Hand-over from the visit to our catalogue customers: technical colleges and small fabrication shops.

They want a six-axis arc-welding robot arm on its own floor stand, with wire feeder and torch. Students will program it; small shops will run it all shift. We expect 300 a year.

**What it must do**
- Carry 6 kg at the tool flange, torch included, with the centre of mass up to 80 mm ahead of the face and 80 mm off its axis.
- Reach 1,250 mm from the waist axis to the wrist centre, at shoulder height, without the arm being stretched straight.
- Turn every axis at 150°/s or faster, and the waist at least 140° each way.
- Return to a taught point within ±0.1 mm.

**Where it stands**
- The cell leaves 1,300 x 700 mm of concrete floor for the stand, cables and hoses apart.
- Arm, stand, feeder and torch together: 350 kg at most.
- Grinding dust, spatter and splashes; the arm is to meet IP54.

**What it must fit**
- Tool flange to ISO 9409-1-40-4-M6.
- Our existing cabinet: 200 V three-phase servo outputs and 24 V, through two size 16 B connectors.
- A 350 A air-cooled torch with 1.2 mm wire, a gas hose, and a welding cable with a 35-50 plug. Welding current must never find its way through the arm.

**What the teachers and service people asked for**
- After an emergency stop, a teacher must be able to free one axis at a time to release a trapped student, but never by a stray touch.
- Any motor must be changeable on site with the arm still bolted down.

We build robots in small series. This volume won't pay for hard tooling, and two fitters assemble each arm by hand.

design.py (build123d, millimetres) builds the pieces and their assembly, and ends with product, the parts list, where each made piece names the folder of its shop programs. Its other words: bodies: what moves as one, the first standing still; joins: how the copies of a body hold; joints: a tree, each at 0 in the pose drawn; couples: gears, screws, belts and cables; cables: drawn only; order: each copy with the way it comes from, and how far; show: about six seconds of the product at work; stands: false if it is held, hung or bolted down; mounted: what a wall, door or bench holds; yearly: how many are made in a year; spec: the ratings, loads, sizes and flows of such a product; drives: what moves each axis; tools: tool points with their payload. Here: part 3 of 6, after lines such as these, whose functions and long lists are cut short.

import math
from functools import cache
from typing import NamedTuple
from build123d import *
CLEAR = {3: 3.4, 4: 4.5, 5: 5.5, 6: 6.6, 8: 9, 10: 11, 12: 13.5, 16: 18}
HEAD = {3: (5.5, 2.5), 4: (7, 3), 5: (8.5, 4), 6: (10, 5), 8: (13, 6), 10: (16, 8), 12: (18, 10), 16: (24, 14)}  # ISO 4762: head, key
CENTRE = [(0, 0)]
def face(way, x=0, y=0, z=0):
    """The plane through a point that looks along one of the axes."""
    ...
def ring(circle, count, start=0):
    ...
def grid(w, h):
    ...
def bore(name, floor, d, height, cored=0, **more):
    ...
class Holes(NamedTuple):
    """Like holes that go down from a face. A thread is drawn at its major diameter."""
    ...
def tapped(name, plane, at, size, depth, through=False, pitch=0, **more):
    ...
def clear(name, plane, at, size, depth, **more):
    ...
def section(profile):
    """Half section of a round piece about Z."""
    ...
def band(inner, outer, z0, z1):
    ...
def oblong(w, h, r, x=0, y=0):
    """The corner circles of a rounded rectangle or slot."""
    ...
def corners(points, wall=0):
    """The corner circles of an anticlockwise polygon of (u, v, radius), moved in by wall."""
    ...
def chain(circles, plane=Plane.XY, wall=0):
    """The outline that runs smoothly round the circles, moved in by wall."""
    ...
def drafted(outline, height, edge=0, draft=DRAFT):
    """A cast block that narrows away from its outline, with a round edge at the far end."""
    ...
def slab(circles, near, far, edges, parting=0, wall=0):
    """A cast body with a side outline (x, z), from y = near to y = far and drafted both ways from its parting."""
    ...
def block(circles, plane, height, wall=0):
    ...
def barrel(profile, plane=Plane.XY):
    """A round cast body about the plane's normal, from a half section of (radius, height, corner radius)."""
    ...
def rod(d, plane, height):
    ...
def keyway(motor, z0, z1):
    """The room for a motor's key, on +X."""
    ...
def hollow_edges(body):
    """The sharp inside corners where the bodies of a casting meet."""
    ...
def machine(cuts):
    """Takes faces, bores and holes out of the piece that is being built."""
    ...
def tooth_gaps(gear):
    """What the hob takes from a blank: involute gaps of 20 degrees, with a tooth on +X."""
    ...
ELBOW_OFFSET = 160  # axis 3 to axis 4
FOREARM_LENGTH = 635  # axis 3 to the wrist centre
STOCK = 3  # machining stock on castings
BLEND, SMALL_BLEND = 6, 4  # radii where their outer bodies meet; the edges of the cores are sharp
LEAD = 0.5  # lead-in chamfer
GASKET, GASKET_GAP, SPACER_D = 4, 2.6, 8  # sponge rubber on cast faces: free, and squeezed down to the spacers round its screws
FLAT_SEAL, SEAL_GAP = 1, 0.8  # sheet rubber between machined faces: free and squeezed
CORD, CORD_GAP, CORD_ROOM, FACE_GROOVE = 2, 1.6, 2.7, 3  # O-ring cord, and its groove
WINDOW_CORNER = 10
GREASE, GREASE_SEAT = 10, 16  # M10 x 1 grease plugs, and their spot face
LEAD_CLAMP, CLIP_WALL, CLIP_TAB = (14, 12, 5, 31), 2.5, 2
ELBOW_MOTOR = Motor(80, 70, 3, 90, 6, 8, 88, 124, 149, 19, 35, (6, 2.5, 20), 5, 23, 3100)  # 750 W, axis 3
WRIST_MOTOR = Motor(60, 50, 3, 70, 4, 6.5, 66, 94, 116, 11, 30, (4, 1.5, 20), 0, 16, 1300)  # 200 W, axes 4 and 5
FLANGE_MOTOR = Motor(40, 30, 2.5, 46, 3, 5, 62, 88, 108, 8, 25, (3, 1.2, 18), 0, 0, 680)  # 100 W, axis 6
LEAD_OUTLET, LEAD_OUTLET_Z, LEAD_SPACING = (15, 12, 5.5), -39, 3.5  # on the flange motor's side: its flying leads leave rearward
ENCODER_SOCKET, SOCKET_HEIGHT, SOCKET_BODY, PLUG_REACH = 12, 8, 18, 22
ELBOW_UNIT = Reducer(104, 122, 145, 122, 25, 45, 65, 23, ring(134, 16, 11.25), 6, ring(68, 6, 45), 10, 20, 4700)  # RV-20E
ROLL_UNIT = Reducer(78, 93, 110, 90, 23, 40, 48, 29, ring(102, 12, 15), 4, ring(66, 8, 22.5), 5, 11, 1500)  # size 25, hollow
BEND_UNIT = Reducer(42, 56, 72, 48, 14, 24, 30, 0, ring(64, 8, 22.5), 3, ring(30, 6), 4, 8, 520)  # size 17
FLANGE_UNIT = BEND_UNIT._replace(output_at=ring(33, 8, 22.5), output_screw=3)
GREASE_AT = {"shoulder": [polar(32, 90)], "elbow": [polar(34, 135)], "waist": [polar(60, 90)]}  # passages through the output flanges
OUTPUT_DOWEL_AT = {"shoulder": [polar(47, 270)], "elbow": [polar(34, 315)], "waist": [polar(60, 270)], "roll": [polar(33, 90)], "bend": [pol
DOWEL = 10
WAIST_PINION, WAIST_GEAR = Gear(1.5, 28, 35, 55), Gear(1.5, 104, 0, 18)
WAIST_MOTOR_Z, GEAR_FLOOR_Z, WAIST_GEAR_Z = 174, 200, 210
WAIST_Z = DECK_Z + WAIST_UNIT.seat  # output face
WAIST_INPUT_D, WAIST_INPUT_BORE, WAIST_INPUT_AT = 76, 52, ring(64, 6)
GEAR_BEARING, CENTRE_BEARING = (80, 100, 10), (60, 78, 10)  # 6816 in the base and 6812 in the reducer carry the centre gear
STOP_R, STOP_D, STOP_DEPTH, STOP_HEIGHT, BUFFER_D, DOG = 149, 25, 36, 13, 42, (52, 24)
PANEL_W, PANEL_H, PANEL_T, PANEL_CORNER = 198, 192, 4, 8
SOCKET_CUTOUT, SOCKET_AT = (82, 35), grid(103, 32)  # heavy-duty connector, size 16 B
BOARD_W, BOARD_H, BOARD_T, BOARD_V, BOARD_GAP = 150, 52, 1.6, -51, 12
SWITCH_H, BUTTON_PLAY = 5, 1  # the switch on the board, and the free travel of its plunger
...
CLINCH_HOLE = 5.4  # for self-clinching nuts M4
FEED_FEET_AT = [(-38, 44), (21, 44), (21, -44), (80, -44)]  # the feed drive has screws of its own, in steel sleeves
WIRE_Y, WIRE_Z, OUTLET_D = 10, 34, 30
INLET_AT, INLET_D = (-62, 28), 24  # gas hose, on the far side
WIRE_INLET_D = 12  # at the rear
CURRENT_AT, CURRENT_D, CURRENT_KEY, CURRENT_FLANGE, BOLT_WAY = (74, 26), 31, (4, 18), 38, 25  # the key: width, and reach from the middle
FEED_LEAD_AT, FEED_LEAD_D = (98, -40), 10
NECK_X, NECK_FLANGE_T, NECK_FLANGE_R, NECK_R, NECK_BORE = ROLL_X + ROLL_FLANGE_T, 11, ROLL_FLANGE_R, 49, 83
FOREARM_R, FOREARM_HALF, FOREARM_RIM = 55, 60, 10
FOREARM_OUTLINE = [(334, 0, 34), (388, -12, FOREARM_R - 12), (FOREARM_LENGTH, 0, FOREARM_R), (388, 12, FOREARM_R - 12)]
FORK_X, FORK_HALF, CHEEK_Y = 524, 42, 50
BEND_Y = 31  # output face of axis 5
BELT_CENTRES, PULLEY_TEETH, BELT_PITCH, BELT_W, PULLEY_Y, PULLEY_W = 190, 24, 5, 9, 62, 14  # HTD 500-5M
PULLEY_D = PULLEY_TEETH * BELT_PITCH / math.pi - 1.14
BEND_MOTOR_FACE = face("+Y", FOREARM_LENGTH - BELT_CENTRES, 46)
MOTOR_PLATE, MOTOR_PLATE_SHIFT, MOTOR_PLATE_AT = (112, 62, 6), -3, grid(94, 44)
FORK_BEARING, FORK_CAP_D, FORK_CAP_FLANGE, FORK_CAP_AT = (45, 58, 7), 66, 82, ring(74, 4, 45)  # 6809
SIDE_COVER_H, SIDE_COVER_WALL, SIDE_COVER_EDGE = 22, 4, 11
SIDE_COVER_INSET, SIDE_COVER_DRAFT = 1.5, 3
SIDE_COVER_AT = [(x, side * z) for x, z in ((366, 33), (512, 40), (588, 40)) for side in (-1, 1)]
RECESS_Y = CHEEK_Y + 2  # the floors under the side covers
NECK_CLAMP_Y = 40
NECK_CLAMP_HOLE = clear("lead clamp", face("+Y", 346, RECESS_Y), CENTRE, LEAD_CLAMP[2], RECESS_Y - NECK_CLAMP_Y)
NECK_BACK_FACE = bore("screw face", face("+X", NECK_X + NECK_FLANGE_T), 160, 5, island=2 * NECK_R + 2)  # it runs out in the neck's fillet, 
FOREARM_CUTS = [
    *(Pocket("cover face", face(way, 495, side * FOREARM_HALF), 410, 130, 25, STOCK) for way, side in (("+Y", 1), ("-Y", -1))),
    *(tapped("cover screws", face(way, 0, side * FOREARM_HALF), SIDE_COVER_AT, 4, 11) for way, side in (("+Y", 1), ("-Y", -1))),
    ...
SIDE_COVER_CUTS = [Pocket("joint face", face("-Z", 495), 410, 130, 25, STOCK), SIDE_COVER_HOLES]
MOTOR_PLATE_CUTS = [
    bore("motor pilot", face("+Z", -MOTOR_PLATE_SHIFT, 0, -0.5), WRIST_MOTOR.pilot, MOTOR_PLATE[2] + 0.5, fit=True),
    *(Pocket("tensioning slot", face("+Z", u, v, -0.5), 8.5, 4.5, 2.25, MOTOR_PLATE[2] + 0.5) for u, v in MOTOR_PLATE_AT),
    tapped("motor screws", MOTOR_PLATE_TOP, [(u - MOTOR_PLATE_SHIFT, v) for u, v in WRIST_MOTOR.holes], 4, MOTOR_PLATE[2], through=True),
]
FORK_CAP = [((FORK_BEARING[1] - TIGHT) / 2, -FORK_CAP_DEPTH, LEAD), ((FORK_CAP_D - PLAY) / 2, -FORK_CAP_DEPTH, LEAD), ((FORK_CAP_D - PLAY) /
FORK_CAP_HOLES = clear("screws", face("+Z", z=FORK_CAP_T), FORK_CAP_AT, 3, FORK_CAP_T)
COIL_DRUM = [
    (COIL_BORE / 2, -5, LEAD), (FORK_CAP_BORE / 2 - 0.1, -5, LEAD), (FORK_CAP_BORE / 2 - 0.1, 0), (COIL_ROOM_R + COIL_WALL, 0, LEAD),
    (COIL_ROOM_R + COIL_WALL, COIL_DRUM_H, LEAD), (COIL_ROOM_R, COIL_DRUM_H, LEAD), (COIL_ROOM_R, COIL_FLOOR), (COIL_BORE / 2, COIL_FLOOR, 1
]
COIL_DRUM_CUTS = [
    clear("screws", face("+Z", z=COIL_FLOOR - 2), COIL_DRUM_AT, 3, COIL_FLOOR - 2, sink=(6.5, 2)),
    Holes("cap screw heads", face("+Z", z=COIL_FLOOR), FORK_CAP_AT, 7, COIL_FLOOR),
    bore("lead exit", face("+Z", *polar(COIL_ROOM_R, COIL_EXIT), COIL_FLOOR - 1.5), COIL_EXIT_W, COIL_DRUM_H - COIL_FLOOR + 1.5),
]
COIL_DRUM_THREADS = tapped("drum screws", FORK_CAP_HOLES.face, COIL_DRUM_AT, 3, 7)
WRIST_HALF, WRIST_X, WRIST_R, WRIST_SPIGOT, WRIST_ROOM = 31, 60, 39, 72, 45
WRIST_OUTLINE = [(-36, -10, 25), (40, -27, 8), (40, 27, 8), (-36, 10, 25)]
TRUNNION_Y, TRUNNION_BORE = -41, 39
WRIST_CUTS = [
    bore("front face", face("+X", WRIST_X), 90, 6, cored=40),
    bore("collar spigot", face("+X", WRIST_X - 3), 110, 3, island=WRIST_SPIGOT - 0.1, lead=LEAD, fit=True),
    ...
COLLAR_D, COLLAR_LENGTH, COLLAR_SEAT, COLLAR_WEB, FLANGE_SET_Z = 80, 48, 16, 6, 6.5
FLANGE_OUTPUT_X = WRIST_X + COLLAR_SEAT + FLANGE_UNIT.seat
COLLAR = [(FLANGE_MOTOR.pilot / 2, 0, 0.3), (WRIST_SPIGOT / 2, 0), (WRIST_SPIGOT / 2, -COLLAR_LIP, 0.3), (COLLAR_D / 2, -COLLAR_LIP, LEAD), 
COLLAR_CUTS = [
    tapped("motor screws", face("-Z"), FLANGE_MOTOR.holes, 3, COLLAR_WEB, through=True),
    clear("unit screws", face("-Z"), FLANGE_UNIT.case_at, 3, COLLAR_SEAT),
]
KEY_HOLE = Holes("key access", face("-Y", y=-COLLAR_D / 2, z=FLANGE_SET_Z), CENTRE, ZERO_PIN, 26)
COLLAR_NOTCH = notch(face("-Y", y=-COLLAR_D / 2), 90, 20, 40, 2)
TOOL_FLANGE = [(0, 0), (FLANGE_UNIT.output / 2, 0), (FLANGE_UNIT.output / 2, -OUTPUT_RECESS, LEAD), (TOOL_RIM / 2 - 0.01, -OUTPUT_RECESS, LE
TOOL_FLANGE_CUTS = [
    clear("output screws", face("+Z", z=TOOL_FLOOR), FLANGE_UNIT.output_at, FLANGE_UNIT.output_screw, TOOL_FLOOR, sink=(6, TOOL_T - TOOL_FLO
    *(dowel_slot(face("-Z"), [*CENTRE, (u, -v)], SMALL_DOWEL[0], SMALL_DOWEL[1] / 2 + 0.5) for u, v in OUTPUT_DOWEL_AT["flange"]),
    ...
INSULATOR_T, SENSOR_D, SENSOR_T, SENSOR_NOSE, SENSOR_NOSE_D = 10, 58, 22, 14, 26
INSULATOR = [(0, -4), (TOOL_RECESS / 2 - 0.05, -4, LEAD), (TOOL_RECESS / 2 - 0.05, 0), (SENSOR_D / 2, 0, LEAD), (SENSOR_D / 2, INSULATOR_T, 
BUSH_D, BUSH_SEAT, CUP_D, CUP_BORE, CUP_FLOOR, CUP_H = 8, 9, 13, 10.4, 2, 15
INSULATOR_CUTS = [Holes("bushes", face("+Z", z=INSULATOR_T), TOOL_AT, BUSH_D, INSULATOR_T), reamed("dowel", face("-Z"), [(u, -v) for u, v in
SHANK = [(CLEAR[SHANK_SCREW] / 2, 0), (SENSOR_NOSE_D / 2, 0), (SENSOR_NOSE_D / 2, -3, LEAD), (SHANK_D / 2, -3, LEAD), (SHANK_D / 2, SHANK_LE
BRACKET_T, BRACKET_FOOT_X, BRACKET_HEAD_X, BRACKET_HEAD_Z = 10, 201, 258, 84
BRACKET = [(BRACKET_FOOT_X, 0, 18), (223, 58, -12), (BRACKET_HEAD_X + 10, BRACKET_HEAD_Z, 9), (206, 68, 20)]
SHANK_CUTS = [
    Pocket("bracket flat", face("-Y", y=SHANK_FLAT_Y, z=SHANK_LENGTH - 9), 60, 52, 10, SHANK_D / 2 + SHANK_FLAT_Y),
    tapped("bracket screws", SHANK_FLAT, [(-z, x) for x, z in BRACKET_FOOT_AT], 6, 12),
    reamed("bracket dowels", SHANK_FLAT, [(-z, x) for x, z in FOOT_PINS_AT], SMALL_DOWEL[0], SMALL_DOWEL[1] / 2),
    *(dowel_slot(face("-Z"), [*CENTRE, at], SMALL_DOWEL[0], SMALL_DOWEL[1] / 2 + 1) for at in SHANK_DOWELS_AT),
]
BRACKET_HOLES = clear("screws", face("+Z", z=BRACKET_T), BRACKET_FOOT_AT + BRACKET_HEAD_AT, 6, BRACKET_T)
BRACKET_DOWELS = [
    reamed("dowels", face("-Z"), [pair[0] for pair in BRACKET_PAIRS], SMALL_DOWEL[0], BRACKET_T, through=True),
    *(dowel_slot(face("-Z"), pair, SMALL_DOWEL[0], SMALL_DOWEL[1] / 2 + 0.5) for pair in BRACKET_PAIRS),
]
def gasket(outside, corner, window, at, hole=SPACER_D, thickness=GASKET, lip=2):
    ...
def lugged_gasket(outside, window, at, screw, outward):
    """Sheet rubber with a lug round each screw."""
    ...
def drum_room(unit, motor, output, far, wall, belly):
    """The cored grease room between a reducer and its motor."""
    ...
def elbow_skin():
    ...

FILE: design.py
@cache
def elbow_room():
    """The room for the roll motor and the harness, with its bulkhead, and the roll gears' case."""
    inner, seat, floor = CHEST_INNER, ROLL_X - ROLL_UNIT.seat, ROLL_X - ROLL_UNIT.length - 2
    bulkhead = ROLL_MOTOR_FACE.offset(STOCK)
    with BuildPart() as room:
        add(block(corners([(40, -70, 16), (seat - 4, -70, 16), (seat - 4, 70, 16), (40, 70, 16)], 8), face("-Y", y=inner), 2 * inner))
        add(barrel([(0, -75), (TAIL_MOUTH, -75), (TAIL_MOUTH, -44), (TAIL_R - ELBOW_WALL, -38), (TAIL_R - ELBOW_WALL, 18, 50), (48, 70), (0, 70)], face("+X", z=TAIL_Z)))
        add(block([(x, z, r - 8) for x, z, r in THROAT], face("-Y", y=KNUCKLE_FAR - 2 - ELBOW_WALL), KNUCKLE_FAR - 2 - THROAT_NEAR - 2 * ELBOW_WALL))
        add(Solid.make_box(60, 200, 250, face("+Z", CHEST_FRONT_X, -100, -150)), mode=Mode.SUBTRACT)
        add(rod(2 * KNUCKLE_R - 8, face("-Y", 0, 100, -ELBOW_OFFSET), 200), mode=Mode.SUBTRACT)
        add(block(oblong(150, 100, 5, y=-17), bulkhead, -19), mode=Mode.SUBTRACT)
        add([rod(18, face("+X", -80, u, TAIL_Z), 44) for u, _ in TAIL_AT], mode=Mode.SUBTRACT)
        add([rod(16, Plane(SIDE_FACE.location * Pos(u, v, -17)), 17) for u, v in SIDE_AT], mode=Mode.SUBTRACT)
        add([rod(16, Plane(place).offset(-19), 19) for place in FEEDER_POST_HOLES.places()], mode=Mode.SUBTRACT)
        add(rod(44, bulkhead.offset(-21), 23))
        add(block([(u, v, r + GEAR_CASE_WALL + v / 12) for u, v, r in GEAR_ROOM], face("+X", GEAR_CASE_X), CHEST_FRONT_X - GEAR_CASE_X), mode=Mode.SUBTRACT)
        add([rod(20, Plane(place).offset(-60), 60) for place in ROLL_PORTS[0].places()], mode=Mode.SUBTRACT)
        add(block(GEAR_ROOM, face("+X", GEAR_ROOM_X), floor + 1.5 - GEAR_ROOM_X))
        add([rod(d, face("+X", GEAR_CASE_X, u, v), GEAR_ROOM_X - GEAR_CASE_X) for (u, v, _), d in zip(GEAR_ROOM, (21, 26))])
        add(barrel([(0, floor), (42, floor), (42, seat + STOCK), (NOSE_BORE / 2 - STOCK, seat + STOCK, 3), (NOSE_BORE / 2 - STOCK, 225), (0, 225)], face("+X")))
        add(block(oblong(*SIDE_WINDOW, WINDOW_CORNER), SIDE_FACE.offset(-20), 28))
    return room.part


def knuckle_room():
    return drum_room(ELBOW_UNIT, ELBOW_MOTOR, ELBOW_OUTPUT, KNUCKLE_FAR, 20, 0)


def make_elbow_housing():
    with BuildPart() as housing:
        add(elbow_skin())
        add(elbow_room(), mode=Mode.SUBTRACT)
        add(knuckle_room(), mode=Mode.SUBTRACT)
        machine(ELBOW_CUTS)
    return housing.part


def tail_cover_skin():
    with BuildPart() as skin:
        add(barrel(TAIL_COVER))
        add([drafted(chain(oblong(44, 15, 7.5, math.copysign(abs(u) + 14.5, u)), face("+Z", z=100)), TAIL_SEAT + 2 - 100, draft=1.2) for u, _ in TAIL_AT], mode=Mode.SUBTRACT)
    return skin.part


def tail_cover_room():
    with BuildPart() as room:
        add(barrel(TAIL_COVER_ROOM))
        add([barrel([(0, -STOCK), (8, -STOCK), (8, 30, 6), (11.5, 38, 6), (12.5, 95), (0, 95)], face("+Z", u)) for u, _ in TAIL_AT], mode=Mode.SUBTRACT)
    return room.part


def make_tail_cover():
    with BuildPart() as cover:
        add(tail_cover_skin())
        add(tail_cover_room(), mode=Mode.SUBTRACT)
        machine(TAIL_COVER_CUTS)
    return cover.part


def make_tail_gasket():
    return lugged_gasket(Face(Wire.make_circle(TAIL_SPIGOT / 2 - 0.5)), Face(Wire.make_circle(TAIL_MOUTH - 1)), TAIL_AT, 5, lambda x, y: 180 * (x < 0))


def make_side_plate_gasket():
    return gasket(SIDE_PLATE[:2], 9, SIDE_WINDOW, SIDE_AT, CLEAR[5], FLAT_SEAL, lip=0)


def harness_cutout(play=0):
    with BuildSketch() as cutout:
        Circle(HARNESS_THREAD / 2 + play)
        split(bisect_by=Plane.YZ.offset(HARNESS_FLAT + play), keep=Keep.BOTTOM)
    return cutout.sketch


def make_side_plate():
    hole = Pos(*FITTING_AT) * harness_cutout(HARNESS_PLAY)
    with BuildPart() as plate:
        with BuildSketch():
            RectangleRounded(*SIDE_PLATE[:2], 9)
            add(hole, mode=Mode.SUBTRACT)
        extrude(amount=SIDE_PLATE[2])
        machine([SIDE_PLATE_HOLES, *SIDE_PLATE_THREADS])
    return plate.part


def make_quill():
    with BuildPart() as quill:
        revolve(section(QUILL), Axis.Z)
        machine(QUILL_CUTS)
    return quill.part


def make_roll_shaft():
    with BuildPart() as shaft:
        revolve(section(ROLL_SHAFT), Axis.Z)
        machine(ROLL_SHAFT_CUTS)
        add(tooth_gaps(ROLL_PINION), mode=Mode.SUBTRACT)
    return shaft.part


def make_roll_gear():
    with BuildPart() as gear:
        revolve(section(ROLL_GEAR_BLANK), Axis.Z)
        machine([ROLL_GEAR_HOLES])
        add(tooth_gaps(ROLL_GEAR), mode=Mode.SUBTRACT)
    return gear.part


def make_roll_flange():
    with BuildPart() as flange:
        revolve(section(ROLL_FLANGE), Axis.Z)
        machine(ROLL_FLANGE_CUTS)
    return flange.part


def make_roll_sleeve():
    with BuildPart() as sleeve:
        revolve(section(ROLL_SLEEVE), Axis.Z)
        machine([ROLL_SLEEVE_HOLES])
    return sleeve.part


def channel(width, height, bend, plane, length):
    """Sheet bent to a U that stands on the plane's x axis, centred along its normal."""
    w, t = width / 2, SHEET
    outline = [(-w, 0, bend + t), (w, 0, bend + t), (w, height, 0), (w - t, height, 0), (w - t, t, bend), (t - w, t, bend), (t - w, height, 0), (-w, height, 0)]
    return block(corners(outline), plane.offset(-length / 2), length)


TRAY_FLAT = (FEEDER_L - 2 * TRAY_CORNER, TRAY_W - 2 * TRAY_CORNER)  # length of the sides and width of the ends
TRAY_H = FEEDER_H - SHEET - FEEDER_SEAL_GAP
TRAY_NUTS = [Holes("clinch nuts", face(way, y=side * TRAY_W / 2), [(u, -side * v) for u, v in FEEDER_SCREWS_AT], CLINCH_HOLE, SHEET) for way, side in (("-Y", -1), ("+Y", 1))]
FOOT_NUTS = Holes("foot nuts", face("+Z", z=SHEET), FEED_FEET_AT, CLINCH_HOLE, SHEET)
TRAY_HOLES = clear("feeder screws", face("+Z", z=SHEET), TRAY_AT, 6, SHEET)
CURRENT_FACE = face("+Y", CURRENT_AT[0], TRAY_W / 2, CURRENT_AT[1])
BOLT_WAY_FACE = face("-Y", CURRENT_AT[0], -TRAY_W / 2, CURRENT_AT[1])


def current_cutout(play=0):
    """The keyed hole of the current socket; the key points to the rear."""
    width, reach = CURRENT_KEY
    with BuildSketch() as cutout:
        Circle(CURRENT_D / 2 - play)
        Rectangle(reach - play, width - 2 * play, align=(Align.MAX, Align.CENTER))
    return cutout.sketch


def make_feeder_tray():
    socket_hole = CURRENT_FACE * current_cutout()
    with BuildPart() as tray:
        add(channel(FEEDER_L, TRAY_H, TRAY_BEND, Plane.XZ, TRAY_FLAT[1]))
        add(channel(TRAY_W, TRAY_H, TRAY_BEND, Plane.YZ, TRAY_FLAT[0]))
        add([Solid.make_box(TRAY_CORNER, TRAY_CORNER, TRAY_H, face("+Z", u - TRAY_CORNER / 2, v - TRAY_CORNER / 2)) for u, v in grid(FEEDER_L - TRAY_CORNER, TRAY_W - TRAY_CORNER)])
        extrude(socket_hole, -SHEET, mode=Mode.SUBTRACT)
        machine([
            TRAY_HOLES,
            FOOT_NUTS,
            Holes("feeder lead", face("+Z", z=SHEET), [FEED_LEAD_AT], FEED_LEAD_D, SHEET),
            Holes("torch outlet", face("+X", FEEDER_L / 2), [(WIRE_Y, WIRE_Z)], OUTLET_D + 1, SHEET),
            Holes("hose inlet", face("+Y", INLET_AT[0], TRAY_W / 2, INLET_AT[1]), CENTRE, INLET_D, SHEET),
            Holes("bolt way", BOLT_WAY_FACE, CENTRE, BOLT_WAY, SHEET),
            Holes("wire inlet", face("-X", -FEEDER_L / 2, WIRE_Y, WIRE_Z), CENTRE, WIRE_INLET_D, SHEET),
            *TRAY_NUTS,
        ])
    return tray.part


def make_feeder_seal():
    """A self-adhesive frame under the cover's top."""
    with BuildPart() as seal:
        with BuildSketch():
            RectangleRounded(*FEEDER_SEAL, 2)
            Rectangle(*(size - 16 for size in FEEDER_SEAL), mode=Mode.SUBTRACT)
        extrude(amount=GASKET)
    return seal.part


NOTCHES = [(*INLET_AT, INLET_D + 12), (*CURRENT_AT, CURRENT_FLANGE + 2)]  # along, up, width


def make_feeder_cover():
    """Drawn as it is bent: lying on its top, with the far side at -y."""
    with BuildPart() as cover:
        add(channel(FEEDER_W, FEEDER_H, COVER_BEND, Plane.YZ, FEEDER_L))
        add([block(oblong(w, 100, w / 2, u, FEEDER_H - v + 50 - w / 2), face("-Y", y=SHEET - FEEDER_W / 2), SHEET) for u, v, w in NOTCHES], mode=Mode.SUBTRACT)
        machine([clear("screws", face("-Y", y=-FEEDER_W / 2), [(u, FEEDER_H - v) for u, v in FEEDER_SCREWS_AT], 4, FEEDER_W)])
    return cover.part


# ======================================================================================
# Made pieces: forearm, wrist and torch holder
# ======================================================================================
@cache
def forearm_skin():
    rear, front = NECK_X - STOCK, NECK_X + NECK_FLANGE_T + 1.5
    with BuildPart() as skin:
        add(slab(FOREARM_OUTLINE, -FOREARM_HALF - STOCK, FOREARM_HALF + STOCK, (0, 0)))
        add(barrel([(0, rear - 6), (NECK_FLANGE_R, rear + 0.5), (NECK_FLANGE_R, front, 2), (NECK_R, front + 2.2, 3), (NECK_R, 296, 400), (53, 372, 100), (50, 420), (0, 420)], face("+X").rotated((90, 0, 0))))
        fillet(hollow_edges(skin.part), 2 * BLEND)
        for side in (-1, 1):
            with BuildPart(mode=Mode.SUBTRACT):
                add(drafted(chain(FOREARM_OUTLINE, face("-Y", y=side * 66), FOREARM_RIM), side * (66 - RECESS_Y), 3, draft=2))
                add([barrel([(0, 45), (7.5, 45), (6.5, 70), (0, 70)], face("+Y" if side > 0 else "-Y", x, 0, z)) for x, z in SIDE_COVER_AT], mode=Mode.SUBTRACT)
    return skin.part


@cache
def forearm_room():
    """The neck's bore and the motor room, with a window to each side."""
    motor_x = BEND_MOTOR_FACE.origin.X
    with BuildPart() as room:
        add(rod(NECK_BORE, face("+X", 200), 190))
        add(rod(16, NECK_CLAMP_HOLE.face.offset(NECK_CLAMP_Y - RECESS_Y), 5), mode=Mode.SUBTRACT)
        add(block(oblong(FORK_X - 8 - 372, 94, 12, (FORK_X - 8 + 372) / 2), face("-Y", y=36), 36 + FORK_HALF + 2))
        add(block(oblong(136, 62, 16, 435), face("-Y", y=-30), 28))
        add(block(oblong(76, 63, 5, motor_x - 4), face("+Y", y=30), 28))
    return room.part

@cache
def fork_room():
    """The gap of the fork, less the boss that carries the bend unit."""
    axis = face("+Y", FOREARM_LENGTH)
    with BuildPart() as room:
        add(block(oblong(180, 2 * FORK_HALF, 12, FORK_X + 90), face("+Z", z=-62), 124))
        add(barrel([(0, BEND_Y + 4), (40, BEND_Y + 4, 2), (41, 50), (0, 50)], axis), mode=Mode.SUBTRACT)
        add(rod(BEND_UNIT.body - 2 * STOCK, axis, 58))
        add(rod(FORK_CAP_D - 2 * STOCK, axis.offset(-58), 30))
    return room.part


def make_forearm():
    with BuildPart() as forearm:
        add(forearm_skin())
        add(forearm_room(), mode=Mode.SUBTRACT)
        add(fork_room(), mode=Mode.SUBTRACT)
        machine([*FOREARM_CUTS, NECK_BACK_FACE])
    return forearm.part


def side_cover_skin():
    return drafted(chain(FOREARM_OUTLINE, face("+Z", z=-STOCK), SIDE_COVER_INSET), STOCK + SIDE_COVER_H, SIDE_COVER_EDGE, SIDE_COVER_DRAFT)


def side_cover_room():
    parting, height = face("+Z", z=-STOCK), STOCK + SIDE_COVER_H - SIDE_COVER_WALL
    with BuildPart() as room:
        add(drafted(chain(FOREARM_OUTLINE, parting, SIDE_COVER_INSET + SIDE_COVER_WALL + 1), height, SIDE_COVER_EDGE - SIDE_COVER_WALL, SIDE_COVER_DRAFT))
        add([drafted(chain(oblong(13, 43, 6.5, x, math.copysign(abs(y) + 15, y)), parting.offset(height + 1)), -height - 2) for x, y in SIDE_COVER_AT], mode=Mode.SUBTRACT)
    return room.part


def make_side_cover():
    with BuildPart() as cover:
        add(side_cover_skin())
        add(side_cover_room(), mode=Mode.SUBTRACT)
        machine(SIDE_COVER_CUTS)
    return cover.part


def make_side_cover_gasket():
    return lugged_gasket(chain(FOREARM_OUTLINE, wall=2), chain(FOREARM_OUTLINE, wall=FOREARM_RIM), SIDE_COVER_AT, 4, lambda x, y: math.copysign(90, y))


def make_motor_plate():
    with BuildPart() as plate:
        with BuildSketch():
            RectangleRounded(*MOTOR_PLATE[:2], 10)
        extrude(amount=MOTOR_PLATE[2])
        machine(MOTOR_PLATE_CUTS)
    return plate.part


def make_fork_cap():
    with BuildPart() as cap:
        revolve(section(FORK_CAP), Axis.Z)
        machine([FORK_CAP_HOLES, COIL_DRUM_THREADS])
    return cap.part


def make_coil_drum():
    with BuildPart() as drum:
        revolve(section(COIL_DRUM), Axis.Z)
        machine(COIL_DRUM_CUTS)
    return drum.part


@cache
def wrist_skin():
    with BuildPart() as skin:
        add(slab(WRIST_OUTLINE, -WRIST_HALF, WRIST_HALF, (6, 6)))
        add(barrel([(0, 37), (18, 37), (WRIST_R, 46, 2), (WRIST_R, WRIST_X + 2), (0, WRIST_X + 7)], face("+X")))
        add(barrel([(0, 20), (27, 20), (26.5, BEND_Y + OUTPUT_RECESS + STOCK, 1.5), (0, BEND_Y + OUTPUT_RECESS + STOCK)], face("+Y")))
        add(barrel([(0, 20), (25.5, 20), (24.8, STOCK - TRUNNION_Y, 1.5), (0, STOCK - TRUNNION_Y)], face("-Y")))
        fillet(hollow_edges(skin.part), SMALL_BLEND)
    return skin.part


@cache
def wrist_room():
    """The room for the flange motor, and the way for its leads."""
    with BuildPart() as room:
        add(block(oblong(WRIST_ROOM, WRIST_ROOM, 6), face("+X", -51), 125))
        add(block(oblong(12, LEAD_OUTLET[0] + 3, 2, 5 - FLANGE_MOTOR.square / 2 - LEAD_OUTLET[2]), face("+X", 6), 68))
        add(rod(TRUNNION_BORE - 2 * STOCK, face("-Y"), 50))
    return room.part


def make_wrist_housing():
    with BuildPart() as housing:
        add(wrist_skin())
        add(wrist_room(), mode=Mode.SUBTRACT)
        machine(WRIST_CUTS)
    return housing.part


def make_collar():
    with BuildPart() as collar:
        revolve(section(COLLAR), Axis.Z)
        machine([*COLLAR_CUTS, KEY_HOLE, COLLAR_NOTCH])
    return collar.part


def make_tool_flange():
    with BuildPart() as flange:
        revolve(section(TOOL_FLANGE), Axis.Z)
        machine(TOOL_FLANGE_CUTS)
    return flange.part


def make_insulator():
    with BuildPart() as disc:
        revolve(section(INSULATOR), Axis.Z)
        machine(INSULATOR_CUTS)
    return disc.part


def make_torch_shank():
    with BuildPart() as shank:
        revolve(section(SHANK), Axis.Z)
        machine(SHANK_CUTS)
    return shank.part


def make_torch_bracket():
    with BuildPart() as bracket:
        extrude(chain(BRACKET), BRACKET_T)
        machine([BRACKET_HOLES, *BRACKET_DOWELS])
    return bracket.part


# ======================================================================================
# Bought pieces
# ======================================================================================
def turned(profile, cuts=()):
    with BuildPart() as piece:
        revolve(section(profile), Axis.Z)
        machine(cuts)
    return piece.part


def hexagon(flats, plane, height):
    return Solid.extrude(plane * Face(Wire.make_polygon(ring(flats / math.cos(math.pi / 6), 6))), plane.z_dir * height)


@cache
def make_screw(standard, size, length):
    """ISO 4762 cap screw, ISO 7380 button screw or ISO 4026 set screw."""
    r, (head, key) = size / 2, HEAD[size]
    shank = [(0, -length), (r, -length, 0.12 * size), (r, 0)]
    top, key, crown = {
        "ISO4762": (size, key, [(head / 2, 0), (head / 2, size, 0.1 * size)]),
        "ISO7380": (0.55 * size, 0.625 * size, [(0.95 * size, 0), (0.95 * size, 0.1 * size), (0.75 * size, 0.38 * size), (0.42 * size, 0.55 * size)]),
        "ISO4026": (0, size / 2, []),
    }[standard]
    with BuildPart() as screw:
        revolve(section([*shank, *crown, (0, top)]), Axis.Z)
        add(hexagon(key, face("-Z", z=top), 0.5 * (top or size)), mode=Mode.SUBTRACT)
    return screw.part


def make_dowel(d, length):
    return turned([(0, 0), (d / 2, 0, 0.1 * d), (d / 2, length, 0.1 * d), (0, length)])


def make_ring(inner, outer, height):
    return turned(band(inner, outer, 0, height))


def make_o_ring(inner):
    with BuildPart() as cord:
        Torus((inner + CORD) / 2, CORD / 2)
    return cord.part


def lip_seal(shaft, seat, width):
    a, b = shaft / 2 - 0.4, seat / 2 + 0.3
    return [(a + 1.2, width), (a, width / 3), (a + 1, 1), (a + 2.2, 1), (a + 2.4, width - 1.5), (b - 1.5, width - 1.5), (b - 1.5, 0), (b, 0), (b, width)]


def make_lip_seal(shaft, seat, width):
    return turned(lip_seal(shaft, seat, width))


def make_bearing_ring(sizes, outer):
    inside, outside, width = sizes
    split = inside + 0.32 * (outside - inside)
    return make_ring(split + 0.06, outside, width) if outer else make_ring(inside, split, width)


def motor_outline(motor, diagonal):
    """A square with its corners taken off."""
    half, cut = motor.square / 2, min(diagonal * math.sqrt(2) - motor.square / 2, motor.square / 2 - 1)
    return Face(Wire.make_polygon([(half, cut), (cut, half), (-cut, half), (-half, cut), (-half, -cut), (-cut, -half), (cut, -half), (half, -cut)]))


def motor_body(motor, z0, z1):
    return Solid.extrude(Pos(0, 0, -z0) * motor_outline(motor, (motor.circle - HEAD[motor.screw][0]) / 2 - 0.75), (0, 0, z0 - z1))


def sockets(motor):
    """Where the power and the encoder socket stand, looking out of the motor's +X side."""
    return [Pos(motor.square / 2, 0, -z) * Rot(0, 90, 0) for z in (motor.stator - 16, motor.length - 11)]


def socket(place, thread):
    """A threaded socket with its key."""
    key = Solid.make_box(2, 2, SOCKET_HEIGHT - 2, face("+Z", thread / 2 - 3, -1))
    return place * (rod(thread, Plane.XY, SOCKET_HEIGHT) - rod(thread - 3, face("+Z", z=1), SOCKET_HEIGHT) + key)


def male(place, d, pitch, z0, z1):
    return {"male": True, "d": d, "pitch": pitch, "from": list((place * Pos(0, 0, z0)).position), "to": list((place * Pos(0, 0, z1)).position)}


def make_motor_housing(motor):
    with BuildPart() as housing:
        extrude(motor_outline(motor, motor.circle / 2 + 1.15 * motor.screw), motor.flange, dir=(0, 0, -1))
        add(motor_body(motor, motor.flange, motor.stator))
        add(rod(motor.pilot - 0.03, Plane.XY, motor.pilot_height))
        add(rod(0.88 * motor.square, face("-Z", z=-motor.flange - 4), motor.stator - motor.flange - 10), mode=Mode.SUBTRACT)
        machine([Holes("shaft", face("+Z", z=motor.pilot_height), CENTRE, motor.shaft + 0.06, motor.length), clear("screws", Plane.XY, motor.holes, motor.screw, motor.flange)])
        if motor.socket:
            add(socket(sockets(motor)[0], motor.socket))
        else:
            add(block(oblong(*LEAD_OUTLET[:2], 2), face("+X", motor.square / 2, 0, LEAD_OUTLET_Z), LEAD_OUTLET[2]))
    return housing.part


def make_motor_winding(motor):
    return turned(band(0.5 * motor.square + 1, 0.88 * motor.square, 9 - motor.stator, -motor.flange - 7))


def shaft_thread(motor):
    return [tapped("end screw", face("+Z", z=motor.shaft_length), CENTRE, motor.end_screw, 3 * motor.end_screw)] if motor.end_screw else []


def shaft_key(motor, z, length):
    width, height, _ = motor.key
    return block(oblong(width - 0.02, length, width / 2 - 0.01, y=z), face("+X", motor.shaft / 2 - 3), 3 + height)


def make_motor_rotor(motor):
    """Shaft with its magnets, brake disc, code disc and key."""
    r, back = motor.shaft / 2 - 0.005, 8 - motor.length
    steps = [(0.3 * motor.square, back, back + 1.5), (0.36 * motor.square, -motor.stator - 9, -motor.stator - 5), (0.25 * motor.square, 6.05 - motor.stator, -motor.flange - 4.05)]
    with BuildPart() as rotor:
        revolve(section([(0, back - 2), (r, back - 2), *(p for big, z0, z1 in steps for p in ((r, z0), (big, z0), (big, z1), (r, z1))), (r, motor.shaft_length, LEAD), (0, motor.shaft_length)]), Axis.Z)
        add(shaft_key(motor, motor.shaft_length - 3 - motor.key[2] / 2, motor.key[2]))
        machine(shaft_thread(motor))
    return rotor.part


def make_motor_brake(motor):
    with BuildPart() as brake:
        add(motor_body(motor, motor.stator, motor.brake))
        add(rod(0.76 * motor.square, face("-Z", z=-motor.stator - 4.7), 4.6), mode=Mode.SUBTRACT)
        add(rod(motor.shaft + 2, face("-Z"), motor.length), mode=Mode.SUBTRACT)
    return brake.part


def make_motor_encoder(motor):
    r, end = 0.45 * motor.square, -motor.length
    with BuildPart() as encoder:
        revolve(section([(0, end), (r, end, 2), (r, -motor.brake), (r - 3, -motor.brake), (r - 3, end + 12), (r - 6, end + 12), (r - 6, end + 10.5), (r - 3, end + 10.5), (r - 3, end + 3), (0, end + 3)]), Axis.Z)
        if motor.socket:
            add(rod(ENCODER_SOCKET + 4, Plane(sockets(motor)[1]).offset(r - 2.5 - motor.square / 2), motor.square / 2 - r + 2.5))
            add(socket(sockets(motor)[1], ENCODER_SOCKET))
    return encoder.part


def plug_outlet(thread, straight=False):
    """Where the lead leaves a plug, and which way."""
    return Pos(0, 0, 30) if straight else Pos(PLUG_REACH, 0, SOCKET_HEIGHT + thread / 2) * Rot(0, 90, 0)


def make_plug(thread, straight=False):
    """Keyed round plug with a coupling nut."""
    r, top = thread / 2, 30 if straight else SOCKET_HEIGHT + thread
    with BuildPart() as plug:
        revolve(section([(r, 0), (r + 2, 0, LEAD), (r + 2, SOCKET_HEIGHT + 1), (r, SOCKET_HEIGHT + 2), (r, top, 2), (0, top), (0, SOCKET_HEIGHT + 0.2), (r, SOCKET_HEIGHT + 0.2)]), Axis.Z)
        if not straight:
            add(rod(thread - 4, Plane(plug_outlet(thread)).offset(-PLUG_REACH), PLUG_REACH))
    return plug.part


def make_lead_socket():
    """Keyed socket on the end of a lead."""
    with BuildPart() as piece:
        revolve(section([(0, -SOCKET_BODY), (ENCODER_SOCKET / 2, -SOCKET_BODY, 2), (ENCODER_SOCKET / 2, 0), (0, 0)]), Axis.Z)
        add(socket(Pos(), ENCODER_SOCKET))
    return piece.part


def output_threads(unit):
    return tapped("output", Plane.XY, unit.output_at, unit.output_screw, unit.output_depth)


def case_holes(unit):
    return clear("case", face("+Z", z=-unit.front), unit.case_at, unit.case_screw, unit.seat - unit.front)


def race(unit):
    """Inner and outer radius of a cycloidal reducer's main bearings."""
    inner = max(unit.output / 2 - 7, math.hypot(*unit.output_at[0]) + unit.output_screw / 2 + 2)
    return inner, inner + 12


def case_outside(unit, top):
    body, spigot = unit.body / 2 - 0.015, unit.spigot / 2 - 0.015
    return [(spigot, -unit.length, LEAD), (spigot, -unit.seat), (unit.flange / 2 - 0.015, -unit.seat, LEAD), (unit.flange / 2 - 0.015, -unit.front, LEAD), (body, -unit.front), (body, top, LEAD)]


def spigot_groove(unit):
    """For the O-ring that seals a reducer in its pilot."""
    return section(band(unit.spigot - 2 * CORD_GAP, unit.spigot + 2, -unit.seat - 4 - CORD_ROOM, -unit.seat - 4))


def make_cycloid_case(unit):
    """The pin ring, with its flange and bearing seats."""
    inner, outer = race(unit)
    inside = [(outer, -6), (outer, -25), (inner + 6, -25), (inner + 6, 14 - unit.length), (outer, 14 - unit.length), (outer, -unit.length)]
    with BuildPart() as case:
        revolve(section([*case_outside(unit, -6), *inside]), Axis.Z)
        revolve(spigot_groove(unit), Axis.Z, mode=Mode.SUBTRACT)
        machine([case_holes(unit)])
    return case.part


def make_cycloid_output(unit, *cuts):
    """The carrier, with its cranks and the two cycloid discs."""
    r, end, (inner, _) = unit.output / 2 - 0.015, -unit.length, race(unit)
    middle, journal, disc = (end - 11) / 2, inner - 0.03, inner + 5.9
    discs = [(journal, end + 15), (disc, end + 15), (disc, middle - 0.5), (journal, middle - 0.5), (journal, middle + 0.5), (disc, middle + 0.5), (disc, -26), (journal, -26)]
    profile = [(unit.bore / 2, end), (inner + 4, end), (inner + 4, end + 1.97), (journal, end + 1.97), *discs, (journal, -12.97), (max(r, inner + 1), -12.97), (r, 0, LEAD), (unit.bore / 2, 0, LEAD)]
    return turned(profile, [output_threads(unit), *cuts])


def grease_way(axis, unit):
    return Holes("grease way", Plane.XY, GREASE_AT[axis], 7, unit.length)


def dowel_hole(axis, d=DOWEL, depth=14):
    return Holes("dowel", Plane.XY, OUTPUT_DOWEL_AT[axis], d, depth)


def make_cycloid_bearings(unit):
    """One of the pair of angular-contact main bearings."""
    inner, outer = race(unit)
    return turned([(inner, 0), (inner + 3, 0), (inner + 4, 3), (outer - 4, 2), (outer - 3, 0), (outer, 0), (outer, 12), (outer - 3, 12), (outer - 4, 9), (inner + 4, 10), (inner + 3, 12), (inner, 12)])


def make_cycloid_seal(unit):
    return make_lip_seal(unit.output, 2 * race(unit)[1], 6)


INPUT_SEAT = {"shoulder": -60, "elbow": -48}  # where the end screw's head bears


def make_cycloid_input(unit, motor, motor_y, seat):
    """Input gear: its hub takes the motor's shaft and key."""
    back = OUTPUT_Y - motor_y
    hub, end, r = motor.shaft / 2 + 8, back + motor.shaft_length, unit.bore / 2 - 0.1
    counterbore, hole = HEAD[motor.end_screw][0] / 2 + 0.5, CLEAR[motor.end_screw] / 2
    with BuildPart() as gear:
        revolve(section([(motor.shaft / 2, back + 10, LEAD), (hub, back + 10, 1), (hub, -unit.length - 0.5), (r, -unit.length - 0.5), (r, -14, 1), (counterbore, -14), (counterbore, seat), (hole, seat), (hole, end), (motor.shaft / 2, end)]), Axis.Z)
        add(keyway(motor, back, end), mode=Mode.SUBTRACT)
    return gear.part


WAIST_INPUT_THREADS = tapped("gear", face("-Z", z=WAIST_GEAR_Z + WAIST_GEAR.z1 - WAIST_Z), WAIST_INPUT_AT, 5, 14)


CENTRE_GEAR_Z, CENTRE_BEARING_Z = -38, -27
CENTRE_GEAR_ROOM = bore("first stage", face("+Z", z=CENTRE_GEAR_Z - 0.5), 90.2, 11)


def make_waist_input():
    """Hollow centre gear, which runs in the carrier's first stage."""
    r, hole, end = WAIST_INPUT_D / 2 - 0.01, WAIST_INPUT_BORE / 2, WAIST_INPUT_THREADS.face.origin.Z
    journal, teeth, top = CENTRE_BEARING[0] / 2 - 0.03, CENTRE_GEAR_Z + 10, CENTRE_BEARING_Z + CENTRE_BEARING[2]
    shoulder = [(journal + 3, teeth), (journal + 3, CENTRE_BEARING_Z - 0.03), (journal, CENTRE_BEARING_Z - 0.03)]
    return turned([(hole, end), (r, end, LEAD), (r, CENTRE_GEAR_Z), (45, CENTRE_GEAR_Z), (45, teeth), *shoulder, (journal, top, LEAD), (hole, top)], [WAIST_INPUT_THREADS])


def wave_sizes(unit):
    """Radius of the flexspline's cup, and thickness of the output flange."""
    return unit.output / 2 - 2, unit.output_depth + 4


def make_wave_case(unit, hub, sealed=False):
    """Circular spline and housing."""
    cup, flange = wave_sizes(unit)
    inside = [(cup + 2.1, -3), (cup + 2.1, -4), (cup + 6, -4), (cup + 6, 1 - flange), (cup + 0.1, 1 - flange), (cup + 0.1, -unit.seat - 0.5), (hub / 2 + 0.03, -unit.seat - 0.5), (hub / 2 + 0.03, -unit.length)]
    with BuildPart() as case:
        revolve(section([*case_outside(unit, -3), *inside]), Axis.Z)
        if sealed:
            revolve(spigot_groove(unit), Axis.Z, mode=Mode.SUBTRACT)
        machine([case_holes(unit)])
    return case.part


def make_wave_bearing(unit):
    """Crossed roller bearing."""
    cup, flange = wave_sizes(unit)
    return turned(band(2 * cup + 0.06, 2 * cup + 12, 1 - flange, -4))


def make_flexspline(unit, axis, dowel):
    (cup, flange), r = wave_sizes(unit), unit.output / 2 - 0.015
    profile = [(unit.bore / 2, -flange), (cup - 0.8, -flange), (cup - 0.8, -unit.seat), (cup, -unit.seat), (cup, -3.97), (r, -3.97), (r, 0, LEAD), (unit.bore / 2, 0)]
    return turned(profile, [output_threads(unit), dowel_hole(axis, dowel[0], dowel[1] / 2)])


def wave_generator(unit, hub, tail):
    cam, back = wave_sizes(unit)[0] - 0.85, -unit.seat - 0.45
    return [*tail, (hub / 2, back), (cam, back), (cam, back + 7), (unit.bore / 2, back + 7)]


WAVE_HUB, BEND_INPUT_END = 18, BEND_Y - PULLEY_Y - PULLEY_W
ROLL_INPUT_THREADS = tapped("gear", face("-Z", z=-ROLL_INPUT_LENGTH), ROLL_INPUT_AT, 3, 8)
FLANGE_INPUT_THREADS = tapped("set screw", face("+X", WAVE_HUB / 2, 0, WRIST_X + FLANGE_SET_Z - FLANGE_OUTPUT_X), CENTRE, 3, WAVE_HUB / 2 - FLANGE_MOTOR.key_top, through=True)


def make_roll_input():
    return turned(wave_generator(ROLL_UNIT, ROLL_INPUT_D - 0.02, [(ROLL_UNIT.bore / 2, -ROLL_INPUT_LENGTH), (ROLL_INPUT_D / 2 - 0.01, -ROLL_INPUT_LENGTH)]), [ROLL_INPUT_THREADS])


def make_bend_input():
    r, shoulder = WRIST_MOTOR.shaft / 2 - 0.005, BEND_Y - PULLEY_Y
    with BuildPart() as generator:
        revolve(section(wave_generator(BEND_UNIT, WAVE_HUB, [(0, BEND_INPUT_END), (r, BEND_INPUT_END, LEAD), (r, shoulder), (WAVE_HUB / 2, shoulder)])), Axis.Z)
        add(shaft_key(WRIST_MOTOR, BEND_INPUT_END + PULLEY_W / 2, PULLEY_W - 2))
    return generator.part


def make_flange_input():
    end, tip = WRIST_X + 3 - FLANGE_OUTPUT_X, WRIST_X + FLANGE_MOTOR.shaft_length - FLANGE_OUTPUT_X
    with BuildPart() as generator:
        revolve(section(wave_generator(FLANGE_UNIT, WAVE_HUB, [(0, end), (WAVE_HUB / 2, end)])), Axis.Z)
        machine([Holes("bore", face("-Z", z=end), CENTRE, FLANGE_MOTOR.shaft, tip - end), FLANGE_INPUT_THREADS])
        add(keyway(FLANGE_MOTOR, end, tip), mode=Mode.SUBTRACT)
    return generator.part


PULLEY_THREADS = tapped("set screw", face("+X", PULLEY_D / 2, 0, PULLEY_W / 2), CENTRE, 4, PULLEY_D / 2 - WRIST_MOTOR.key_top, through=True)


def make_pulley():
    r, rim, hole = PULLEY_D / 2, PULLEY_D / 2 + 3, WRIST_MOTOR.shaft / 2
    with BuildPart() as pulley:
        revolve(section([(hole, 0), (rim, 0), (rim, 1.5), (r, 1.5), (r, PULLEY_W - 1.5), (rim, PULLEY_W - 1.5), (rim, PULLEY_W), (hole, PULLEY_W)]), Axis.Z)
        add([rod(3.1, face("+Z", u, v, 1.5), PULLEY_W - 3) for u, v in ring(PULLEY_D - 1.2, PULLEY_TEETH)], mode=Mode.SUBTRACT)
        add(keyway(WRIST_MOTOR, 0, PULLEY_W), mode=Mode.SUBTRACT)
        machine([PULLEY_THREADS])
    return pulley.part


def make_belt():
    with BuildPart() as belt:
        with BuildSketch():
            SlotCenterToCenter(BELT_CENTRES, PULLEY_D + 3.4)
            SlotCenterToCenter(BELT_CENTRES, PULLEY_D, mode=Mode.SUBTRACT)
        extrude(amount=BELT_W)
    return belt.part


def make_buffer():
    return turned([(STOP_D / 2 - 0.2, 0), (BUFFER_D / 2, 0), (BUFFER_D / 2, STOP_HEIGHT, 1), (STOP_D / 2 - 0.2, STOP_HEIGHT)])


def clip_centre(clip):
    """The middle of a clip's bore, from its screw; the bore runs along y."""
    r = clip[0] / 2 + CLIP_WALL
    return r + HEAD[clip[2]][0] / 2 + 2, 0, r


def make_clip(clip):
    """DIN 3016 clip with a rubber cushion."""
    (d, width, screw), (x, _, r) = clip, clip_centre(clip)
    with BuildPart() as piece:
        add(rod(2 * r, face("+Y", x, -width / 2, r), width))
        add(block(oblong(x + 2 + width / 2, width, 1, (x + 2 - width / 2) / 2), Plane.XY, CLIP_TAB))
        machine([Holes("bore", face("+Y", x, width / 2, r), CENTRE, d, width), clear("screw", face("+Z", z=CLIP_TAB), CENTRE, screw, CLIP_TAB)])
    return piece.part


def clamp_thread(clamp):
    return tapped("foot", face("-Z"), CENTRE, clamp[2], min(clamp[3] - clamp[0] / 2 - 2, 14), through=True)


def make_clamp(clamp):
    """Hinged clamp with a rubber cushion, on a threaded foot; the bore runs along x."""
    d, width, screw, height = clamp
    with BuildPart() as piece:
        add(rod(d + 2 * CLIP_WALL, face("+X", -width / 2, 0, height), width))
        add(block(oblong(width, 2 * screw, 1), Plane.XY, height))
        machine([Holes("bore", face("+X", width / 2, 0, height), CENTRE, d, width), clamp_thread(clamp)])
    return piece.part


CLAMP_HOLES = clear("screws", face("+Z", z=CONDUIT_CLAMP[2] - 2), CLAMP_SCREWS_AT, 6, CONDUIT_CLAMP[2] - 2, sink=(11, 2))


def make_clamp_half():
    """It lies on its split face; the bore runs along y."""
    length, width, height = CONDUIT_CLAMP
    with BuildPart() as half:
        add(block(oblong(length, width, 2), Plane.XY, height))
        machine([Holes("bore", face("+Y", y=width / 2), CENTRE, CLAMP_BORE, width), CLAMP_HOLES])
    return half.part


def make_conduit_sleeve():
    """Its end seals round each lead, and is drawn with one bore."""
    r, end = CLAMP_BORE / 2 + 0.2, CONDUIT_CLAMP[1] / 2
    return turned([(CONDUIT_D / 2, -end), (r, -end), (r, end), (r + 2, end), (r + 2, end + 4, 1), (11, end + 4), (11, end), (CONDUIT_D / 2, end)])


def make_trunnion_grommet():
    r = TRUNNION_BORE / 2 + 0.2
    return turned([(0, -5), (r, -5, 1), (r, 0), (0, 0)], [Holes("lead", Plane.XY, [(0, v)], d, 5) for v, d in ((-LEAD_SPACING, 5), (LEAD_SPACING, 4))])


def make_clinch_nut():
    return turned([(2, -0.9), (CLINCH_HOLE / 2, -0.9), (CLINCH_HOLE / 2, 0), (3.95, 0), (3.95, 2), (2, 2)])


def make_bush():
    r, end = BUSH_D / 2 - 0.04, 1 - BUSH_SEAT - INSULATOR_T
    return turned([(3.1, end), (r, end, 0.3), (r, 0), (CUP_D / 2, 0, 0.3), (CUP_D / 2, CUP_H), (CUP_BORE / 2, CUP_H, 0.3), (CUP_BORE / 2, CUP_FLOOR), (3.1, CUP_FLOOR)])


def make_bush_cap():
    r = CUP_BORE / 2 + 0.1
    return turned([(0, -6), (r, -6, LEAD), (r, 0), (CUP_D / 2, 0), (CUP_D / 2, 1.5, LEAD), (0, 1.5)])


def make_drain_plug():
    """Its taper is left out."""
    with BuildPart() as plug:
        revolve(section([(0, -8), (GREASE / 2, -8, 0.6), (GREASE / 2, 0, LEAD), (0, 0)]), Axis.Z)
        add(hexagon(5, face("-Z"), 4), mode=Mode.SUBTRACT)
    return plug.part


def make_grease_plug():
    with BuildPart() as plug:
        revolve(section([(0, -8), (GREASE / 2, -8, 0.6), (GREASE / 2, 0), (7, 0), (7, 3, LEAD), (0, 3)]), Axis.Z)
        add(hexagon(5, face("-Z", z=3), 5), mode=Mode.SUBTRACT)
    return plug.part


def make_bung():
    r = KEY_HOLE.d / 2 + 0.25
    return turned([(0, -7), (r, -7, LEAD), (r, -0.2), (0, -0.2)])


def make_bolt_way_plug():
    """It lies flush under the feeder's cover."""
    r = BOLT_WAY / 2
    return turned([(0, -SHEET - 1.5), (r + 2, -SHEET - 1.5), (r + 2, -SHEET), (r + 0.1, -SHEET), (r + 0.1, -0.2), (0, -0.2)])


GLAND_LENGTH = 28


def make_gland(thread, way):
    with BuildPart() as gland:
        revolve(section([(way / 2, -8), (thread / 2, -8, LEAD), (thread / 2, 0), (thread / 2 + 1, 0), (thread / 2 + 1, 10), (thread / 2 + 2.5, 10), (thread / 2 + 2.5, GLAND_LENGTH, 2), (way / 2, GLAND_LENGTH)]), Axis.Z)
        add(hexagon(thread + 3, Plane.XY, 6))
        add(rod(way, Plane.XY, 6), mode=Mode.SUBTRACT)
    return gland.part


def make_grommet(hole, wall, way):
    return turned([(way / 2, -wall - 1.5), (hole / 2 + 2, -wall - 1.5), (hole / 2 + 2, -wall), (hole / 2 + 0.1, -wall), (hole / 2 + 0.1, 0), (hole / 2 + 3, 0), (hole / 2 + 3, 2, 1), (way / 2, 2)])


def make_slot_grommet():
    slot = oblong(SLOT_W, SLOT_L, SLOT_W / 2)
    with BuildPart() as grommet:
        add(block(slot, face("+Z", z=-5), 5, -0.2))
        add(block(slot, Plane.XY, 2, -3.5))
        add(block(slot, face("+Z", z=-7), 2, -1.5))
        add(block(slot, face("+Z", z=-7), 9, 1.5), mode=Mode.SUBTRACT)
    return grommet.part


def make_button_boot():
    r, stem = BUTTON_D / 2, SWITCH_H + BUTTON_PLAY - BOARD_GAP - PANEL_T
    return turned([(0, stem), (2, stem), (2, 1), (r - 1.5, 1), (r - 1.5, -PANEL_T - 1.2), (r + 0.4, -PANEL_T - 1.2), (r + 1.2, -PANEL_T), (r + 0.4, -PANEL_T), (r + 0.4, 0), (r + 1.5, 0), (r + 1.5, 2.5, 1), (0, 2.5)])


SOCKET_HOLES, SOCKET_BACK = clear("screws", face("+Z", z=5), SOCKET_AT, 4, 5), -22


def make_panel_socket():
    """Bulkhead housing with its insert and locking lever."""
    with BuildPart() as housing:
        add(block(oblong(113, 43, 4), Plane.XY, 5))
        add(block(oblong(93, 43, 4), Plane.XY, 28))
        add(block(oblong(SOCKET_CUTOUT[0] - 4, SOCKET_CUTOUT[1] - 2, 2), face("+Z", z=SOCKET_BACK), -SOCKET_BACK))
        add(block(oblong(84, 35, 2), face("+Z", z=12), 20), mode=Mode.SUBTRACT)
        add([rod(2.5, face("+Z", -32 + 9 * k, v, 12), 12) for k in range(8) for v in (-7, 7)])
        add([block(oblong(14, 22, 5, u, 20), face("-Y", y=v), 3) for u in (-30, 30) for v in (-21.5, 24.5)])
        machine([SOCKET_HOLES])
    return housing.part


BATTERY_THREADS = tapped("screws", Plane.XY, BATTERY_AT, 4, 8)


def make_battery():
    with BuildPart() as pack:
        add(block(oblong(24, 88, 4), face("-Z"), 36))
        machine([BATTERY_THREADS])
    return pack.part


# The fitting is the hood of the harness plug. Its height stands the conduit clear of the arm's hub, and its elbow swivels as axis 3 turns
FITTING_H, SWIVEL_R, SWIVEL_ANGLE, SWIVEL_WAY = 40, 36, 45, 238
HOOD_ROOM, PLUG_D, PLUG_Z, HARNESS_BACK = (40, 18), 27, (3, 22), -19  # measured from the side plate's face
FITTING_CUTS = [
    clear("screws", face("+Z", z=5), FITTING_SCREWS_AT, 4, 5, sink=(8, FITTING_H)),
    tapped("swivel", face("+Z", z=FITTING_H), CENTRE, CONDUIT_THREAD, FITTING_H - HOOD_ROOM[1], through=True, pitch=1.5),
    Holes("plug room", face("-Z"), CENTRE, *HOOD_ROOM),
]


def make_fitting():
    with BuildPart() as fitting:
        add(block(oblong(48, 48, 5), Plane.XY, FITTING_H))
        machine(FITTING_CUTS)
    return fitting.part


def harness_key(width):
    return Solid.make_box(width, width, 10, face("+Z", PLUG_D / 2 - width + 0.5, -width / 2, PLUG_Z[0]))


def make_harness_socket():
    """Jam-nut socket: its flange lies behind the side plate, and a flat keeps it from turning."""
    seat, neck = -SIDE_PLATE[2], harness_cutout()
    with BuildPart() as piece:
        revolve(section([(0, HARNESS_BACK), (HARNESS_FLAT, HARNESS_BACK, 1), (HARNESS_FLAT, seat - 3), (18.5, seat - 3), (18.5, seat), (HARNESS_FLAT - 0.5, seat), (HARNESS_FLAT - 0.5, 13, 0.3), (0, 13)]), Axis.Z)
        extrude(Pos(0, 0, seat) * neck, 4 - seat)
        machine([bore("plug", face("+Z", z=PLUG_Z[0]), PLUG_D + 0.2, 10, lead=0.3)])
        add(harness_key(2))
    return piece.part


def make_harness_plug():
    """The insert in the hood."""
    r, (front, back), (room, top) = PLUG_D / 2, PLUG_Z, HOOD_ROOM
    with BuildPart() as piece:
        revolve(section([(0, front), (r, front, LEAD), (r, top - 4), (room / 2, top - 4), (room / 2, top), (r, top), (r, back, LEAD), (0, back)]), Axis.Z)
        add(harness_key(2.4), mode=Mode.SUBTRACT)
    return piece.part


def along_bend(radius, angle):
    """The frame that a bend from +Z toward +X ends in."""
    return Pos(radius) * Rot(0, angle, 0) * Pos(-radius)


def bend(outer, inner, radius, angle):
    disc = Face(Wire.make_circle(outer / 2), [Wire.make_circle(inner / 2)] if inner else [])
    return Solid.revolve(disc, angle, Axis((radius, 0, 0), (0, 1, 0)))


def make_swivel():
    with BuildPart() as swivel:
        revolve(section(band(CONDUIT_D, CONDUIT_THREAD, -10, 0)), Axis.Z)
        add(bend(CONDUIT_THREAD + 2, CONDUIT_D, SWIVEL_R, SWIVEL_ANGLE))
    return swivel.part


def make_feed_socket():
    """Panel socket with its angled plug."""
    with BuildPart() as connector:
        revolve(section([(0, -12), (8, -12), (8, 0), (11, 0), (11, 9), (9.5, 9), (9.5, 24, 3), (0, 24)]), Axis.Z)
        add(rod(10, face("+X", z=16), 18))
    return connector.part


FEED_FOOT, FOOT_SLEEVE = 6, (7, 10, 1)  # the sleeve: outside, and its flange
# The live current block lies on the plastic plate, 8 from the end wall and 10 or more from all other steel
BLOCK_L, BLOCK_W, BLOCK_Z, BLOCK_H, BLOCK_GAP = 44, 36, 12, 36, 8
BLOCK_END, BLOCK_SIDE = FEEDER_L / 2 - SHEET - BLOCK_GAP, WIRE_Y + BLOCK_W / 2
BLOCK_PLAN = oblong(BLOCK_L, BLOCK_W, 1, BLOCK_END - BLOCK_L / 2, WIRE_Y)

CURRENT_REACH, WIRE_INLET_REACH, OUTLET_REACH = TRAY_W / 2 - BLOCK_SIDE, FEEDER_L / 2 - 82, SHEET + BLOCK_GAP  # from the tray's outside to the drive
FEED_CUTS = [
    Holes("feet", face("+Z", z=FEED_FOOT), FEED_FEET_AT, FOOT_SLEEVE[0], FEED_FOOT),
    tapped("wire", face("-X", WIRE_INLET_REACH - FEEDER_L / 2, WIRE_Y, WIRE_Z - SHEET), CENTRE, 8, 12),
]
BLOCK_CUTS = [
    tapped("outlet", face("+X", BLOCK_END), [(WIRE_Y, WIRE_Z - SHEET)], 24, 14, pitch=1.5),
    clear("current bolt", face("-Y", CURRENT_AT[0], BLOCK_SIDE - BLOCK_W, CURRENT_AT[1] - SHEET), CENTRE, 10, BLOCK_W),  # it passes under the wire
]
CURRENT_WASHER, CURRENT_THREAD, CURRENT_NUT_H = (10.5, 23, 2.5), 30, 10
CURRENT_BOLT_THREAD = tapped("bolt", face("-Z", z=-CURRENT_REACH), CENTRE, 10, 14, through=True)


def make_current_block():
    with BuildPart() as piece:
        add(block(BLOCK_PLAN, face("+Z", z=BLOCK_Z), BLOCK_H))
        machine(BLOCK_CUTS)
    return piece.part


def make_feed_drive():
    """Gear motor, plastic feed plate, four rolls with their pressure arms, and gas valve."""
    wire = WIRE_Z - SHEET
    with BuildPart() as drive:
        add(block(oblong(130, 60, 6, 38), Plane.XY, FEED_FOOT))
        add([block(oblong(16, 36, 8, x, y - math.copysign(10, y)), Plane.XY, FEED_FOOT) for x, y in FEED_FEET_AT])
        add(block(oblong(86, 60, 6, 16), Plane.XY, wire - 7))
        add(rod(46, face("-X", -20, -24, 30), 82))
        add(block(oblong(14, 50, 3, -26, -22), Plane.XY, 54))
        add([rod(27, face("+Z", x, WIRE_Y + side * 14.1, wire - 7), 13) for x in (7, 35) for side in (-1, 1)])
        add([block(oblong(24, 10, 4, x, WIRE_Y + 14.1), face("+Z", z=wire + 6), 8) for x in (7, 35)])
        add(block(BLOCK_PLAN, Plane.XY, BLOCK_Z))
        add(block(oblong(60, 32, 4, -52, 11), Plane.XY, wire + 10))
        machine(FEED_CUTS)
    return drive.part


def make_foot_sleeve():
    """The screw clamps this against the tray, and not the plastic."""
    (outside, flange, height), r = FOOT_SLEEVE, CLEAR[4] / 2
    return turned([(r, -FEED_FOOT), (outside / 2, -FEED_FOOT, 0.3), (outside / 2, 0), (flange / 2, 0), (flange / 2, height), (r, height)])


POST_THREAD = tapped("insert", face("+Z", z=POST_H), CENTRE, 6, 9, through=True)


def make_feeder_post():
    with BuildPart() as post:
        add(hexagon(POST_FLATS, Plane.XY, POST_H))
        revolve(section([(0, -POST_STUD), (3, -POST_STUD, 0.7), (3, 0), (0, 0)]), Axis.Z)
        machine([POST_THREAD])
    return post.part


def make_current_socket():
    """Insulating jacket with its flange, key and thread, round a brass body with the 13 mm bayonet bore; the bayonet's groove is left out."""
    r, flange, thread_end, key = CURRENT_THREAD / 2, CURRENT_FLANGE / 2, -SHEET - CURRENT_NUT_H, current_cutout(0.2)
    with BuildPart() as piece:
        revolve(section([(0, -CURRENT_REACH), (10, -CURRENT_REACH, LEAD), (10, thread_end), (r, thread_end, 1), (r, 0), (flange, 0), (flange, 12, 2), (6.5, 12, 1), (6.5, -12), (0, -12)]), Axis.Z)
        extrude(key, -SHEET + 0.2)
        machine([Holes("plug", Plane.XY, CENTRE, 13, SHEET), CURRENT_BOLT_THREAD])
    return piece.part


def make_current_nut():
    with BuildPart() as nut:
        add(hexagon(CURRENT_FLANGE - 2, Plane.XY, CURRENT_NUT_H))
        add(rod(CURRENT_THREAD, Plane.XY, CURRENT_NUT_H), mode=Mode.SUBTRACT)
    return nut.part


OUTLET_LENGTH = 8


def make_torch_outlet():
    return turned([(0, -OUTLET_REACH - 12), (12, -OUTLET_REACH - 12, 1), (12, OUTLET_LENGTH), (0, OUTLET_LENGTH)])


def make_outlet_flange():
    """The outlet's insulating jacket: it passes the tray's wall and reaches the current block."""
    return turned([(12, -OUTLET_REACH), (OUTLET_D / 2, -OUTLET_REACH, LEAD), (OUTLET_D / 2, 0), (18, 0), (18, OUTLET_LENGTH, 3), (12, OUTLET_LENGTH)])
